Builders of indexing machines and conveyors need a cam follower: a roller that is bolted to a lever and runs on a cam. Followers sit deep in the machine, where nobody reaches them with a grease gun, and they run dry and seize. These machines already have a central grease pump. The follower must take its grease from that pump through the plant's tube, which arrives in front of the lever on some machines and behind it on others.

The air carries coolant mist and fine metal dust, at 5 to 50 °C. The roller turns endlessly in either direction. It is set square to the cam, so no side load is planned. One fitter mounts it with hand tools. Machine builders will buy 20,000 a year.

| Need | Target or limit |
|---|---|
| Cam (given) | Cut for a 35 mm roller, 0 to -0.05 mm; 16 mm wide, near edge 2 mm from the lever's face; 40 HRC or harder |
| Lever (given) | 16 mm thick, 16 H7 hole; M16 x 1.5 nut, 14.8 mm high, tightened to 55 N m |
| Grease supply (given) | 4 mm polyamide tube, R 1/8 fittings, up to 30 bar when cold |
| Room in front of the lever's face | 40 mm, with the tube connected |
| Running load and life | 3,000 N for 80 million turns |
| Speed | Up to 1,000 turns a minute |
| Load at standstill, by ISO 76 | 15,000 N |
| Radial play | 0.05 mm at most |
| Side float of the roller | 0.4 mm at most |
| Mass, with its connection | 210 g at most |
| Works cost, complete | 12 euros at most |

## Design

**What the loads ask for**

The cam's centre lies 10 mm from the lever's face, so the roller hangs on a cantilever. At standstill the moment at that face is 15,000 N x 10 mm = 150 N m. Running, it is 30 N m.

For 80 million turns at 3,000 N, the bearing needs a dynamic rating of 3,000 x 80^0.3 = 11,200 N. All of it must fit between a 16 mm shank and a 35 mm tread.

**Carrying 15,000 N inside a 35 mm roller**

| Choice | Option | Result |
|---|---|---|
| Rolling elements | Ball bearing, 15 x 35 x 11 | Under 4,000 N static: too weak |
| | Needles without a cage, about 35 | Strongest, but neighbours rub against each other at speed, and they are loose at assembly |
| | **24 caged needles** | 21,900 N static in a rigid housing, before a cut for bending |
| Axle | M16 hexagon bolt through an inner ring | The 10 mm head adds about 35 g and takes the length past 40 mm |
| | **Stud with its own flange and raceway** | One ground piece fewer, and it fits |
| Tube connection | Straight fitting | The tube alone needs about 25 mm to bend, on top of the 19.5 mm roller |
| | **Swivelling elbow** | Ends about 35 mm from the lever |

The needles are 2 x 11.8 mm, a listed size, with 11.4 mm of effective length. By ISO 76 the static rating is 44 x (1 - 2/22.49) x 24 x 11.4 x 2 = 21,900 N. A 25th needle would thin the cage's bars from about 0.6 to 0.5 mm at their narrowest, so I stop at 24.

By ISO 281 the dynamic rating is 1.1 x 82.6 x 11.4^(7/9) x 24^(3/4) x 2^(29/27) = 13,800 N. That assumes a ring held round by a housing. Mine bends on a cam, so I rate it at 12,000 N running and 18,300 N standing. Both cuts are estimates: how the bent ring shares the load among the needles is still to be worked out.

**One stud, hard outside and tough inside**

The needles run directly on the stud, on a raceway 20.48 mm across. With a 24.5 mm ring bore this leaves 0.02 mm of play. Where the 16 mm shank enters the lever, less its 4 mm grease bore, the section modulus is 400 mm³. Bending is 150,000 / 400 = 375 MPa. The nut pulls with about 55 / (0.2 x 0.016) = 17 kN, which adds 91 MPa.

Bearing steel hardened right through would be brittle here. Case-hardening steel 20MnCr5 gives a hard raceway over a core that yields at about 700 MPa.

Turned from 28 mm bar, the stud would use 250 g of steel for a piece of under 90 g. The cost limit therefore favours a cold-headed blank, turned and then ground. The stud is 52 mm long: 19.5 mm of roller, 16 mm of lever, 14.8 mm of nut, and the tip.

**Keeping the ring on without an axial bearing**

The flange holds one side of the ring and a pressed-on side plate the other. Both lie in recesses of the ring. The raceway is 14.0 mm long and the ring's land 13.8 mm, so the float is 0.2 mm. The nut clamps the plate between lever and raceway shoulder, and the ring stays free. Its face clears the lever by at least 0.7 mm.

**Grease in from either side, dirt out**

Both ends of the stud have an Rp 1/8 port, joined by the 4 mm bore. The elbow goes into one and a plug into the other. A 2 mm hole feeds the needles. It starts in the head port's drilled length, beyond the thread. A 3 mm hole in the shank is a third inlet, for a lever with its own grease way; otherwise the lever's bore covers it.

Coolant mist rules out plain gaps as the only seal. Two equal rubber seals snap into the ring, and their lips lean outward. This is meant to hold dirt off, while spent grease can lift the lips and leave.

**Holding the stud while the nut goes on**

A slot in the head takes a 2 x 12 mm screwdriver. The head's port starts 2.5 mm down, so the slot cuts none of its thread. Elbow or plug, whichever fills the head's port, blocks the slot and goes in after the nut is tight. A dimple in the head shows the side of the grease hole, which must face away from the load.

**Making 20,000 a year**

| Piece | Material | Process | What it asks of the shape |
|---|---|---|---|
| Stud | 20MnCr5 | Cold headed, turned, drilled, case hardened, blackened, ground, honed | Centre seats in both ports, fillets at the shoulders, a run-out for the hone |
| Outer ring | 100Cr6 | Turned from tube, through-hardened, ground, bore honed | Grooves that an inside tool can reach |
| Side plate | C45 | Turned from tube, hardened, ground, blackened | Chamfers turned before hardening |
| Cage | PA6-GF30 | Injection moulded | Draft, and pockets that draw straight |
| Lip seal, 2 | NBR | Compression moulded | Parting away from the lip's edge |
| Needle, 24 | 100Cr6 | Bought, ISO 3096 | A listed size |
| Elbow, plug, tube | Brass, steel, PA12 | Bought | Standard ports |

Cost also settles the cage. A slide for each of 24 pockets would make an expensive mould. Instead, each pocket notches one rim outside and the other inside, and the mould opens in a straight line.

**Order of assembly**

1. Gauge both raceways and choose the needles' diameter group that gives the play.
2. Snap the needles into the cage from inside, grease the set and slide it into the ring.
3. Snap in both seals.
4. Pass the ring over the threaded end onto the raceway, and press on the side plate.
5. Screw the plug into the port at the threaded end. For a feed from behind, it goes into the head instead, after the nut is tight.
6. On the machine, tighten the nut, then fit the elbow and the tube.

**Check against the brief**

| Target | Verdict |
|---|---|
| 35 mm roller on the cam | Met: ground to 0 / -0.025 mm; the 16.8 mm flat tread covers the cam at both ends of its float |
| Lever, hole and nut | Met for fit: the thread starts 15.5 mm from the lever's face. Holding the stud still up to 55 N m is to be tested |
| Grease supply, 30 bar | Met for strength: elbow 80 bar, tube 70 bar. Flow past the lips and leakage round the shank are to be tested |
| 40 mm of room | Met: 34.9 mm, or 36.4 mm if the taper thread binds early |
| 80 million turns at 3,000 N | To be tested: (12,000 / 3,000)^(10/3) gives 100 million, on the estimated rating |
| 1,000 turns a minute | To be tested for warming; the lips slide at 1.4 m/s |
| Coolant mist and dust, 5 to 50 °C | To be tested; the ring's bare steel can rust while the machine stands, and if it does, the ring needs a protective coating |
| 15,000 N at standstill | Met for the shank: 466 MPa with the nut's pull, against a yield of about 700 MPa. Not yet shown for the bearing: its 18,300 N rests on the estimated cut for bending. A flat cam sees 0.418 x √(15,000 x 206,000 / (16 x 17.5)) = 1,390 MPa; at 40 HRC, denting is to be tested |
| Radial play 0.05 mm | Met: 0.02 mm, held by the needles' diameter group |
| Side float 0.4 mm | Met: 0.2 mm |
| 210 g | Met: about 185 g |
| 12 euros | Not costed; quotes for all pieces are needed before release. The headed blank, the straight-drawing cage mould, the single seal shape and the bought fittings serve it |

**Weak spots that remain**

- The thrust faces only locate the ring. A follower set askew will wear them, so the buyer must still be asked how square the levers are.
- The screwdriver bears on only 0.85 mm at each side of the port. It holds the stud until the nut is snug; after that, friction at the clamped plate must take most of the torque. If it doesn't, the head needs a stronger grip than this slot.
- The notched rims make the cage weaker than whole rims would. The life test must show that it lasts.
- The cage's gate stub must stay inside its 0.5 mm well, or it rubs on the flange. First mouldings need checking.
- Only the fit in the lever closes the shank's hole. If it leaks at 30 bar, the hole must be plugged or left out.
- Retightening the nut means first taking the elbow or plug out of the head.
- A worn follower is replaced whole.

design.py (build123d, millimetres) builds the pieces and their assembly, and ends with product, the parts list, where each made piece names the folder of its shop programs. Its other words: bodies: what moves as one, the first standing still; joins: how the copies of a body hold; joints: a tree, each at 0 in the pose drawn; holds_by: the pair that keeps a setting, or hand, or load; couples: gears, screws, belts and cables; order: each copy with the way it comes from, and how far; show: about six seconds of the product at work; stands: false if it is held, hung or bolted down; mounted: what a wall, door or bench holds; planet: wheels on a carrier; part_of: the larger machine; carries: the load of its use; yearly: how many are made in a year; spec: the ratings, loads, sizes and flows of such a product.

FILE: design.py
"""Stud-type cam follower for centralized lubrication, caged and sealed, with its feed elbow."""
import math

from build123d import *


# Outer ring
RING_D, RING_W, RING_EDGE = 35, 18, 0.6
RING_BORE, BORE_BREAK = 24.5, 0.1
RECESS_D, RECESS_DEPTH, EDGE_BREAK = 29, 2, 0.2
GROOVE_D, GROOVE_W = 31, 1.1  # holds the seal, at the floor of each recess
THRUST_D, THRUST_DEPTH = 28, 2.1  # a face ground into each floor, which flange and plate run on
RADIAL_PLAY, END_PLAY = 0.02, 0.2

# Needle rollers, ISO 3096 2 x 11.8
NEEDLE_D, NEEDLE_L, NEEDLE_EDGE = 2, 11.8, 0.2
NEEDLES = 24  # with one more, the cage's bars would be too thin to mould
PITCH_R = (RING_BORE - NEEDLE_D) / 2 - RADIAL_PLAY / 4

# Cage; it rides on the needles, clear of both raceways
CAGE_D, CAGE_BORE, CAGE_W = RING_BORE - 0.4, 20.9, 13.7
CAGE_DRAFT = 0.125  # of each face over the cage's width
POCKET_D, POCKET_L = NEEDLE_D + 0.08, NEEDLE_L + 0.2  # round pockets guide both ends of a needle on the pitch circle
POCKET_R = 0.15  # where the bars meet the rims
WINDOW_W = 1.6  # the bars close over each needle
THROAT_W = 1.75  # and under it, where it snaps in
WELL_D, WELL_MOUTH, WELL_DEPTH = 1.5, 1.6, 0.5  # a well in one bar's end keeps the gate's stub off the flange
WELL_AT = 11.75  # from the axis, outside the inner rim
WELL_FLOOR = Rot(0, 0, 180 / NEEDLES) * Pos(WELL_AT, 0, CAGE_W / 2 - WELL_DEPTH)

# Side plate
PLATE_T = 2.8
PLATE_BORE, PLATE_FIT = 16.1, 0.04  # its bore, and the interference on the seat

# Stud; lengths count from the head's face
STUD_L = 52
FLANGE_D, FLANGE_T, RIM_CHAMFER = 27.2, 2.7, 0.5  # the side plate has the same rim
RIM_LEAD, RIM_LEAD_L = 0.2, 0.5  # cone that opens the seal's lip
LEAD_IN = 0.3  # eases needles and plate into place
RACE_D = RING_BORE - 2 * NEEDLE_D - RADIAL_PLAY
RACE_END = FLANGE_T + RING_W - 2 * THRUST_DEPTH + END_PLAY
RACE_MID = (FLANGE_T + RACE_END) / 2
RELIEF_W, RELIEF_FLOOR, RELIEF_DEPTH, RELIEF_R = 1, 0.6, 0.2, 0.4  # the hone's run-out at the flange
FRAME_AT = RACE_END + PLATE_T
SEAT_D, SEAT_END = PLATE_BORE + PLATE_FIT, FRAME_AT - 0.1  # it ends inside the plate, clear of the frame
SEAT_R = 0.6  # ground fillet at the shoulder, under a chamfer of the plate
SHANK_D = 16  # ISO 286 h7, for an H7 hole
THREAD_PITCH, THREAD_L, TIP_CHAMFER = 1.5, 17, 1  # ISO 261 M16 x 1.5
THREAD_START = STUD_L - THREAD_L
RUN_OUT_W, RUN_OUT_DEPTH = 0.8, 0.45  # each flank of the vee between thread and shank
SHANK_END = THREAD_START - 2 * RUN_OUT_W
SLOT_W = 2.1  # widened for an ISO 2380 blade 2 x 12, the smallest that spans the port
SLOT_DEPTH, SLOT_R = 3.5, 12  # its sawn floor centres the blade and lets it in by 1.9
MARK_D, MARK_AT = 1.2, 10  # dimple in the head, on the side of the raceway's grease hole

# Lubricant ways
PORT_D, PORT_PITCH = 9.728, 0.907  # ISO 7-1 Rp 1/8 at both ends, for R 1/8 fittings
PORT_DRILL, PORT_DEPTH, PORT_RUN_OUT = 8.55, 11, 3
PORT_MOUTH, CENTRE_ANGLE = 10.3, 60  # each thread starts in a seat for the grinder's centre
HEAD_SINK = 2.5  # the head's port is counterbored, so that its seat and thread lie whole below the slot
DRILL_POINT = 118
BORE_D = 4  # from port to port
RACE_HOLE_D, RACE_HOLE_AT = 2, 12.5  # feeds the needles
SHANK_HOLE_D, SHANK_HOLE_AT = 3, FRAME_AT + 8  # a third inlet, open until the frame's bore covers it
CROSS_HOLES = [(RACE_HOLE_D, RACE_HOLE_AT, RACE_D), (SHANK_HOLE_D, SHANK_HOLE_AT, SHANK_D)]
HOLE_CHAMFER = 0.25  # left on both after grinding

# Lip seal, as moulded; heights count from the recess floor
SEAL_T = GROOVE_W + 0.2  # only the bead's crest is squeezed, by 15%; the groove is filled to 85%
CREST_D, NOSE_H = 29.4, 0.25  # the bead tapers to a nose; its back is flat, so that grease can't roll it over
SEAL_BORE, LIP_ROOT, LIP_FOOT = 27.7, 0.6, 0.85  # the lip's root is wide and high enough to fill in the mould
LIP_BORE = FLANGE_D - 0.3  # stretched over the rim, the lip presses with about 4 N
LIP_H, LIP_FLAT = 1.5, 0.25  # its end, its lead-in and the crest are each one flat wide

# Push-in elbow, R 1/8 to 4 mm tube; heights count from its seat, reaches from its thread's axis
ELBOW_THREAD_L, ELBOW_BORE = 9, 2.8
SKIRT_D, SKIRT_H, SKIRT_BLEND = 11.8, 0.4, 0.6
HEX_AF, HEX_H = 10, 4.6
BASE_D, BASE_H = 9.8, 5.2
SPIGOT_D, SPIGOT_L = 6, 4  # the body swivels on it
BEAD_D, BEAD_H = 9.2, 6.3
BEND_D, TUBE_AXIS_H = 7, 10.5
NECK_D, NECK_AT = 8.3, 6.8
SOCKET_D, SOCKET_AT, SOCKET_END = 9.2, 11, 17.3
FLARE_D, FLARE_L = 9.7, 1.5  # the band round the socket's mouth
COLLAR_D, COLLAR_T, COLLAR_STROKE = 7, 1, 0.6
SLEEVE_D, SLEEVE_L = 5.8, 4.5
ELBOW_EDGE, ELBOW_PLAY = 0.3, 0.1
ELBOW_AIM = 5  # degrees above level
TUBE_D, TUBE_BORE, TUBE_STOP, TUBE_L = 4, 2.3, 4.5, 27
TUBE_GRIP = 0.06

# Taper screw plug, DIN 906 R 1/8
PLUG_L, PLUG_AF, PLUG_SOCKET = 8, 5, 4

UP = (Align.CENTER, Align.CENTER, Align.MIN)
CORNER = (Align.MIN, Align.MIN)


def rims(piece, d):
    """The circular edges of diameter d, lowest first."""
    circles = piece.edges().filter_by(GeomType.CIRCLE)
    return circles.filter_by(lambda edge: abs(2 * edge.radius - d) < 0.001).sort_by(Axis.Z)


def point_length(d):
    """Length of the cone that a drill of diameter d leaves."""
    return d / 2 / math.tan(math.radians(DRILL_POINT / 2))


def rim(outside, inside):
    """Corners (radius, z) of the rim of flange or plate, from the height of its outer face to that of its thrust face."""
    r, way = FLANGE_D / 2, math.copysign(1, inside - outside)
    return [(r - RIM_CHAMFER, outside), (r, outside + way * RIM_CHAMFER), (r, inside - way * RIM_LEAD_L), (r - RIM_LEAD, inside)]


def make_stud():
    relief = RACE_D / 2 - RELIEF_DEPTH
    with BuildPart() as stud:
        with BuildSketch(Plane.XZ):
            Polygon((0, 0), *rim(0, FLANGE_T), (relief, FLANGE_T), (relief, FLANGE_T + RELIEF_FLOOR),
                    (RACE_D / 2, FLANGE_T + RELIEF_W), (RACE_D / 2, RACE_END),
                    (SEAT_D / 2, RACE_END), (SEAT_D / 2, SEAT_END - LEAD_IN),
                    (SHANK_D / 2, SEAT_END), (SHANK_D / 2, SHANK_END),
                    (SHANK_D / 2 - RUN_OUT_DEPTH, SHANK_END + RUN_OUT_W),
                    (SHANK_D / 2, THREAD_START), (SHANK_D / 2, STUD_L), (0, STUD_L), align=None)
        revolve(axis=Axis.Z)
        chamfer(rims(stud, RACE_D)[-1], LEAD_IN)
        chamfer(rims(stud, SHANK_D)[-1], TIP_CHAMFER)
        fillet(rims(stud, 2 * relief)[0], RELIEF_R)
        fillet(rims(stud, SEAT_D)[0], SEAT_R)
        # A tapped port in each end, and the bore between them
        Cylinder(PORT_MOUTH / 2, HEAD_SINK, align=UP, mode=Mode.SUBTRACT)
        for end, sink in (Plane.YX, HEAD_SINK), (Plane.XY.offset(STUD_L), 0):
            with Locations(end.offset(-sink)):
                CounterSinkHole(PORT_D / 2, PORT_MOUTH / 2, PORT_DEPTH - sink, CENTRE_ANGLE)
                Hole(PORT_DRILL / 2, PORT_DEPTH + PORT_RUN_OUT - sink)
            with Locations(end.offset(-PORT_DEPTH - PORT_RUN_OUT - point_length(PORT_DRILL))):
                Cone(0, PORT_DRILL / 2, point_length(PORT_DRILL), align=UP, mode=Mode.SUBTRACT)
        Hole(BORE_D / 2)
        for d, at, across in CROSS_HOLES:
            with Locations(Plane((0, across / 2, at), z_dir=(0, 1, 0))):
                CounterSinkHole(d / 2, d / 2 + HOLE_CHAMFER, across / 2, 90)
        # Slot and mark
        with BuildSketch(Plane.XZ), Locations((0, SLOT_DEPTH - SLOT_R)):
            Circle(SLOT_R)
        extrude(amount=SLOT_W / 2, both=True, mode=Mode.SUBTRACT)
        with Locations((0, MARK_AT)):
            Cone(MARK_D / 2, 0, point_length(MARK_D), align=UP, mode=Mode.SUBTRACT)
    return stud.part


def make_outer_ring():
    with BuildPart() as ring:
        with BuildSketch(Plane.XZ):
            with Locations((RING_BORE / 2, 0)):
                Rectangle((RING_D - RING_BORE) / 2, RING_W / 2, align=CORNER)
            with Locations((0, RING_W / 2 - RECESS_DEPTH)):
                Rectangle(RECESS_D / 2, RECESS_DEPTH, align=CORNER, mode=Mode.SUBTRACT)
                Rectangle(GROOVE_D / 2, GROOVE_W, align=CORNER, mode=Mode.SUBTRACT)
            with Locations((0, RING_W / 2 - THRUST_DEPTH)):
                Rectangle(THRUST_D / 2, THRUST_DEPTH, align=CORNER, mode=Mode.SUBTRACT)
            mirror(about=Plane.XZ)
        revolve(axis=Axis.Z)
        fillet(rims(ring, RING_D), RING_EDGE)
        mouths = rims(ring, RECESS_D)
        chamfer([mouths[0], mouths[-1]], EDGE_BREAK)
        chamfer(rims(ring, RING_BORE), BORE_BREAK)
    return ring.part


def make_side_plate():
    with BuildPart() as plate:
        with BuildSketch(Plane.XZ):
            Polygon((PLATE_BORE / 2, 0), *reversed(rim(PLATE_T, 0)), (PLATE_BORE / 2, PLATE_T), align=None)
        revolve(axis=Axis.Z)
        chamfer(rims(plate, PLATE_BORE)[0], SEAT_R)
        chamfer(rims(plate, PLATE_BORE)[-1], EDGE_BREAK)
    return plate.part


def make_needle():
    with BuildPart() as needle:
        Cylinder(NEEDLE_D / 2, NEEDLE_L)
        fillet(rims(needle, NEEDLE_D), NEEDLE_EDGE)
    return needle.part


def half_pocket(mouth):
    """What lies on one side of the pitch circle: it starts at one rim and widens out past the other."""
    with BuildPart() as half:
        for z, w in (0, mouth), (CAGE_W, mouth + 2 * CAGE_DRAFT):
            with BuildSketch(Plane.XY.offset(z - POCKET_L / 2)):
                Rectangle(2 * NEEDLE_D, w)
        loft()
        with Locations((0, 0, -POCKET_L / 2)):
            Cone(POCKET_D / 2, POCKET_D / 2 + CAGE_DRAFT, CAGE_W, align=UP)
        fillet(half.faces().sort_by(Axis.Z)[0].edges(), POCKET_R)
        split(bisect_by=Plane((0, 0, 0), z_dir=(CAGE_W, 0, CAGE_DRAFT)))
    return half.part


def gate_well():
    with BuildPart() as well, Locations(WELL_FLOOR):
        Cone(WELL_D / 2, WELL_MOUTH / 2, WELL_DEPTH, align=UP)
    return well.part


def make_cage():
    # Each pocket notches one rim outside and the other inside, so that the mould draws straight
    outer, inner = half_pocket(WINDOW_W), half_pocket(THROAT_W)
    with BuildPart() as pocket:
        add(outer)
        add(inner, rotation=(0, 180, 0))
    with BuildPart() as cage:
        Cone(CAGE_D / 2, CAGE_D / 2 - CAGE_DRAFT, CAGE_W)
        Cone(CAGE_BORE / 2 + CAGE_DRAFT, CAGE_BORE / 2, CAGE_W, mode=Mode.SUBTRACT)
        with PolarLocations(PITCH_R, NEEDLES):
            add(pocket.part, mode=Mode.SUBTRACT)
        add(gate_well(), mode=Mode.SUBTRACT)
    return cage.part


def make_lip_seal():
    heel, nose, crest, lip = SEAL_BORE / 2, GROOVE_D / 2, CREST_D / 2, LIP_BORE / 2
    with BuildPart() as seal:
        with BuildSketch(Plane.XZ):
            Polygon((heel, 0), (nose, 0), (nose, NOSE_H),
                    (crest + LIP_FLAT / 2, SEAL_T), (crest - LIP_FLAT / 2, SEAL_T), (heel + LIP_ROOT, LIP_FOOT),
                    # The lip leans outward, so that spent grease can lift it
                    (lip + 1.5 * LIP_FLAT, LIP_H), (lip + LIP_FLAT / 2, LIP_H), (lip, LIP_H - LIP_FLAT),
                    (heel, LIP_FOOT), align=None)
        revolve(axis=Axis.Z)
    return seal.part


def make_elbow_base():
    with BuildPart() as base:
        with BuildSketch():
            RegularPolygon(HEX_AF / 2, 6, major_radius=False, rotation=30)
        extrude(amount=HEX_H)
        Cone(BASE_D / 2 + 2 * HEX_H, BASE_D / 2, HEX_H, align=UP, mode=Mode.INTERSECT)
        Cylinder(BASE_D / 2, BASE_H, align=UP)
        Cylinder(SKIRT_D / 2, SKIRT_H, align=UP)
        with Locations((0, 0, SKIRT_H)):
            Cone(SKIRT_D / 2, BASE_D / 2, SKIRT_BLEND, align=UP)
        fillet(rims(base, BASE_D)[-1], ELBOW_EDGE / 3)
        with Locations((0, 0, -ELBOW_THREAD_L)):
            Cylinder(PORT_D / 2, ELBOW_THREAD_L, align=UP)
        chamfer(rims(base, PORT_D)[0], PORT_PITCH / 2)
        with Locations((0, 0, BASE_H)):
            CounterBoreHole(ELBOW_BORE / 2, (SPIGOT_D + ELBOW_PLAY) / 2, SPIGOT_L)
    return base.part


def make_elbow_body():
    outlet = Plane.YZ.shift_origin((0, 0, TUBE_AXIS_H))
    with BuildPart() as body:
        with BuildLine(Plane.XZ) as way:
            FilletPolyline((0, BASE_H - SPIGOT_L), (0, TUBE_AXIS_H), (NECK_AT, TUBE_AXIS_H),
                           radius=TUBE_AXIS_H - BEAD_H)
        # Spigot and bead
        with Locations((0, 0, BASE_H - SPIGOT_L + ELBOW_PLAY)):
            Cylinder(SPIGOT_D / 2, SPIGOT_L, align=UP)
        with Locations((0, 0, BASE_H + ELBOW_PLAY)):
            Cylinder(BEAD_D / 2, BEAD_H - BASE_H - ELBOW_PLAY, align=UP)
        fillet(rims(body, BEAD_D), ELBOW_EDGE)
        # Bend
        with BuildSketch(Plane.XY.offset(BEAD_H)):
            Circle(BEND_D / 2)
        sweep(path=way.edges().sort_by(Axis.X)[1:])
        # Socket, which widens in two sloped steps and a flare
        with BuildSketch(Plane.XY.offset(TUBE_AXIS_H)) as socket:
            Polygon((NECK_AT, 0), (SOCKET_END, 0), (SOCKET_END, FLARE_D / 2), (SOCKET_END - FLARE_L, SOCKET_D / 2),
                    (SOCKET_AT + SOCKET_D - NECK_D, SOCKET_D / 2), (SOCKET_AT, NECK_D / 2),
                    (NECK_AT + NECK_D - BEND_D, NECK_D / 2), (NECK_AT, BEND_D / 2), align=None)
            fillet(socket.vertices().filter_by_position(Axis.Y, NECK_D / 2, SOCKET_D), ELBOW_EDGE)
        revolve(axis=Axis(outlet.origin, outlet.z_dir))
        # Passage, tube seat and room for the collar
        with BuildSketch(Plane.XY.offset(BASE_H - SPIGOT_L)):
            Circle(ELBOW_BORE / 2)
        sweep(path=way.line, mode=Mode.SUBTRACT)
        with Locations(outlet.offset(SOCKET_END)):
            CounterBoreHole((TUBE_D - TUBE_GRIP) / 2, (SLEEVE_D + ELBOW_PLAY) / 2, SLEEVE_L, SOCKET_END - TUBE_STOP)
    return body.part


def make_elbow_collar():
    with BuildPart() as collar:
        Cylinder(COLLAR_D / 2, COLLAR_T, align=UP)
        fillet(rims(collar, COLLAR_D), ELBOW_EDGE)
        with Locations((0, 0, -SLEEVE_L)):
            Cylinder(SLEEVE_D / 2, SLEEVE_L, align=UP)
        Hole((TUBE_D + ELBOW_PLAY) / 2)
    return collar.part


def make_feed_tube():
    with BuildPart() as tube:
        Cylinder(TUBE_D / 2, TUBE_L, align=UP)
        Hole(TUBE_BORE / 2)
    return tube.part


def make_port_plug():
    with BuildPart() as plug:
        with Locations((0, 0, -PLUG_L)):
            Cylinder(PORT_D / 2, PLUG_L, align=UP)
        chamfer(plug.edges().filter_by(GeomType.CIRCLE), 0.6 * PORT_PITCH)
        with BuildSketch():
            RegularPolygon(PLUG_AF / 2, 6, major_radius=False)
        extrude(amount=-PLUG_SOCKET, mode=Mode.SUBTRACT)
    return plug.part


# Places: the stud lies along +x from its head, cross holes up, away from a track below
AXIS_H = RING_D / 2
HEAD = Pos(0, 0, AXIS_H) * Plane.YZ.location
MIDDLE = HEAD * Pos(0, 0, RACE_MID) * Rot(0, 0, 90)
NEEDLE_PLACES = [MIDDLE * place for place in PolarLocations(PITCH_R, NEEDLES)]
SEAL_PLACES = [MIDDLE * Rot(flip, 0, 0) * Pos(0, 0, RING_W / 2 - RECESS_DEPTH) for flip in (180, 0)]
ELBOW_SEAT = HEAD * Rot(180, 0, 0)
SWIVEL = ELBOW_SEAT * Rot(0, 0, -ELBOW_AIM)
TUBE_LINE = SWIVEL * Pos(0, 0, TUBE_AXIS_H) * Rot(0, 90, 0)

if __name__ == "__main__":
    needle, seal = make_needle(), make_lip_seal()
    assembly = Compound(children=[
        HEAD * make_stud(),  # Stud-1
        MIDDLE * make_outer_ring(),  # Outer ring-1
        MIDDLE * Rot(180, 0, 0) * make_cage(),  # Cage-1
        *[place * needle for place in NEEDLE_PLACES],  # Needle
        *[place * seal for place in SEAL_PLACES],  # Lip seal
        HEAD * Pos(0, 0, RACE_END) * make_side_plate(),  # Side plate-1
        HEAD * Pos(0, 0, STUD_L) * make_port_plug(),  # Port plug-1
        ELBOW_SEAT * make_elbow_base(),  # Elbow base-1
        SWIVEL * make_elbow_body(),  # Elbow body-1
        TUBE_LINE * Pos(0, 0, SOCKET_END + COLLAR_STROKE) * make_elbow_collar(),  # Elbow collar-1
        TUBE_LINE * Pos(0, 0, TUBE_STOP) * make_feed_tube(),  # Feed tube-1
    ])

ELBOW = "push-in elbow for central lubrication, all brass, R1/8, 4 mm tube, swivelling, 80 bar"
FEED_BAR = 30  # at the elbow, with cold grease
ALONG, BACK, CENTRE = [1, 0, 0], [-1, 0, 0], MIDDLE.position
TUBE_WAY = Plane(TUBE_LINE).z_dir
NEEDLE_CENTRES = {n: place.position for n, place in enumerate(NEEDLE_PLACES, 1)}


def thread(male, d, pitch, start, end, **more):
    return {"male": male, "d": d, "pitch": pitch, "from": [0, 0, start], "to": [0, 0, end], **more}


def snap_in(n, at):
    """A needle goes in aslant from inside, nose under the throat's tight end, and springs the bars at their middle."""
    along, inward = Vector(ALONG), (CENTRE - at).normalized()
    return {"put": [f"Needle-{n}"], "turn": {"at": at - along * NEEDLE_L / 2, "axis": along.cross(inward), "angle": 6},
            "from": (6 * along + inward).normalized(), "travel": 15}


product = {
    "name": "Cam follower for centralized lubrication, 35 x 18, M16 x 1.5",
    "yearly": 20000,
    "pieces": {
        # Head and thread are black, while the ground shank and raceway are bright
        "Stud": {"folder": "stud", "material": "case-hardening steel 20MnCr5", "finish": "blackened steel",
                 "threads": [thread(True, SHANK_D, THREAD_PITCH, STUD_L, THREAD_START),
                             thread(False, PORT_D, PORT_PITCH, HEAD_SINK, PORT_DEPTH),
                             thread(False, PORT_D, PORT_PITCH, STUD_L, STUD_L - PORT_DEPTH)]},
        "Outer ring": {"folder": "outer_ring", "material": "bearing steel 100Cr6", "finish": "#d9d9d7 ground steel"},
        "Side plate": {"folder": "side_plate", "material": "steel C45", "finish": "blackened steel"},
        "Needle": {"bought": "needle roller ISO 3096 2 x 11.8, grade 2, flat relieved ends, lapped, 58 to 65 HRC",
                   "material": "bearing steel 100Cr6", "finish": "ground steel", "grams": 0.29},
        "Cage": {"folder": "cage", "material": "PA6-GF30", "finish": "#7785b5 plastic"},
        "Lip seal": {"folder": "lip_seal", "material": "rubber NBR", "finish": "black rubber"},
        # Plug and elbow bind and seal on taper threads with sealant, up to 1.5 further out; drawn plain and right home
        "Port plug": {"bought": "taper screw plug DIN906 R1/8, steel, hexagon socket 5", "material": "mild steel S235",
                      "finish": "blackened steel", "grams": 3.6,
                      "threads": [thread(True, PORT_D, PORT_PITCH, 0, -PLUG_L, taper="1:16")]},
        "Elbow base": {"bought": ELBOW, "material": "brass", "finish": "#85888b satin nickel", "grams": 7.5,
                       "threads": [thread(True, PORT_D, PORT_PITCH, 0, -ELBOW_THREAD_L, taper="1:16")]},
        "Elbow body": {"bought": ELBOW, "material": "brass", "finish": "#7d8084 satin nickel", "grams": 8.5},
        "Elbow collar": {"bought": ELBOW, "material": "brass", "finish": "#8e9194 satin nickel", "grams": 0.7},
        "Feed tube": {"bought": "polyamide lubrication tube 4 x 2.3, unplasticised, 70 bar", "material": "PA12",
                      "finish": "#77797c plastic", "grams": 0.25},
    },
    "bodies": {
        "stud": ["Stud-1", "Side plate-1", "Port plug-1", "Elbow base-1"],
        "ring": ["Outer ring-1", "Lip seal-1", "Lip seal-2"],
        "cage": ["Cage-1"],
        **{f"needle {n}": [f"Needle-{n}"] for n in NEEDLE_CENTRES},
        "elbow": ["Elbow body-1", "Feed tube-1"],
        "collar": ["Elbow collar-1"],
    },
    "joins": [["Side plate-1", "Stud-1", "press"], ["Lip seal-1", "Outer ring-1", "snap"],
              ["Lip seal-2", "Outer ring-1", "snap"],
              ["Feed tube-1", "Elbow body-1", "press"]],  # a toothed ring grips the tube until the collar is pushed
    "joints": [
        {"name": "ring", "type": "hinge", "on": "stud", "moves": "ring", "at": CENTRE, "axis": ALONG},
        {"name": "cage", "type": "hinge", "on": "stud", "moves": "cage", "at": CENTRE, "axis": ALONG},
        *[{"name": f"needle {n}", "type": "hinge", "on": "cage", "moves": f"needle {n}", "at": at, "axis": ALONG}
          for n, at in NEEDLE_CENTRES.items()],
        {"name": "swivel", "type": "hinge", "on": "stud", "moves": "elbow", "at": [-BASE_H, 0, AXIS_H], "axis": ALONG,
         "holds_by": ["Elbow base-1", "Elbow body-1"]},  # by the friction of the O-ring between them
        {"name": "release", "type": "slide", "on": "elbow", "moves": "collar",
         "at": TUBE_LINE.position + TUBE_WAY * SOCKET_END, "axis": -TUBE_WAY, "range": [0, COLLAR_STROKE]},
    ],
    # The needles roll without slip on both raceways and take the cage round
    "couples": [
        {"follows": "cage", "drive": "ring", "ratio": RING_BORE / (RING_BORE + RACE_D),
         "between": ["Needle-1", "Outer ring-1"], "friction": True, "planet": True},
        *[{"follows": f"needle {n}", "drive": "cage", "ratio": RACE_D / NEEDLE_D,
           "between": [f"Needle-{n}", "Stud-1"], "friction": True, "planet": True} for n in NEEDLE_CENTRES],
    ],
    "order": [
        {"group": "needle set", "steps": [
            {"put": ["Cage-1"]},
            *[snap_in(n, at) for n, at in NEEDLE_CENTRES.items()]]},
        {"group": "roller", "steps": [
            {"put": ["Outer ring-1"]},
            {"put": ["@needle set"], "from": ALONG, "travel": 25},
            {"put": ["Lip seal-1"], "from": BACK, "travel": 10},
            {"put": ["Lip seal-2"], "from": ALONG, "travel": 10}]},
        {"put": ["Stud-1"]},
        {"put": ["@roller"], "from": ALONG, "travel": 60},  # the cage's inner rim leads, where the needles are held closest
        {"put": ["Side plate-1"], "from": ALONG, "travel": 45},
        {"put": ["Port plug-1"], "from": ALONG, "travel": 15},
        # The elbow covers the slot, so on the machine it goes in after the nut is tight
        {"put": ["Elbow base-1", "Elbow body-1", "Elbow collar-1"], "from": BACK, "travel": 15},
        {"put": ["Feed tube-1"], "from": TUBE_WAY, "travel": 20},
    ],
    "show": [{"move": {"swivel": 85}, "seconds": 1}, {"move": {"swivel": 0}, "seconds": 1},
             {"move": {"ring": 720}, "seconds": 4, "steady": True}],
    "stands": False,
    "mounted": ["Stud-1", "Side plate-1"],  # drawn against the machine's frame by an M16 x 1.5 nut
    "part_of": "cam mechanism of a machine",
    "carries": [{"on": ["Outer ring-1"], "newtons": 12000, "way": [0, 0, 1]}],  # dynamic rating
    "spec": {
        "size": [67, None, RING_D],
        "grams": 185,
        "mates": [["Stud-1", "M16x1.5"], ["Stud-1", "Rp1/8"], ["Elbow body-1", "push-in 4"]],
        "loads": [{"on": "Outer ring-1", "newtons": 18300, "way": [0, 0, 1], "at": [RACE_MID, 0, 0]},  # static rating
                  {"in": "Stud-1", "bar": FEED_BAR}],
        "flows": [{"of": "grease", "bar": FEED_BAR, "bore": RACE_HOLE_D,
                   "in": TUBE_LINE.position + TUBE_WAY * (TUBE_STOP + TUBE_L - 1),
                   "out": [RACE_HOLE_AT, 0, AXIS_H + RACE_D / 2 - 1]}],
    },
}
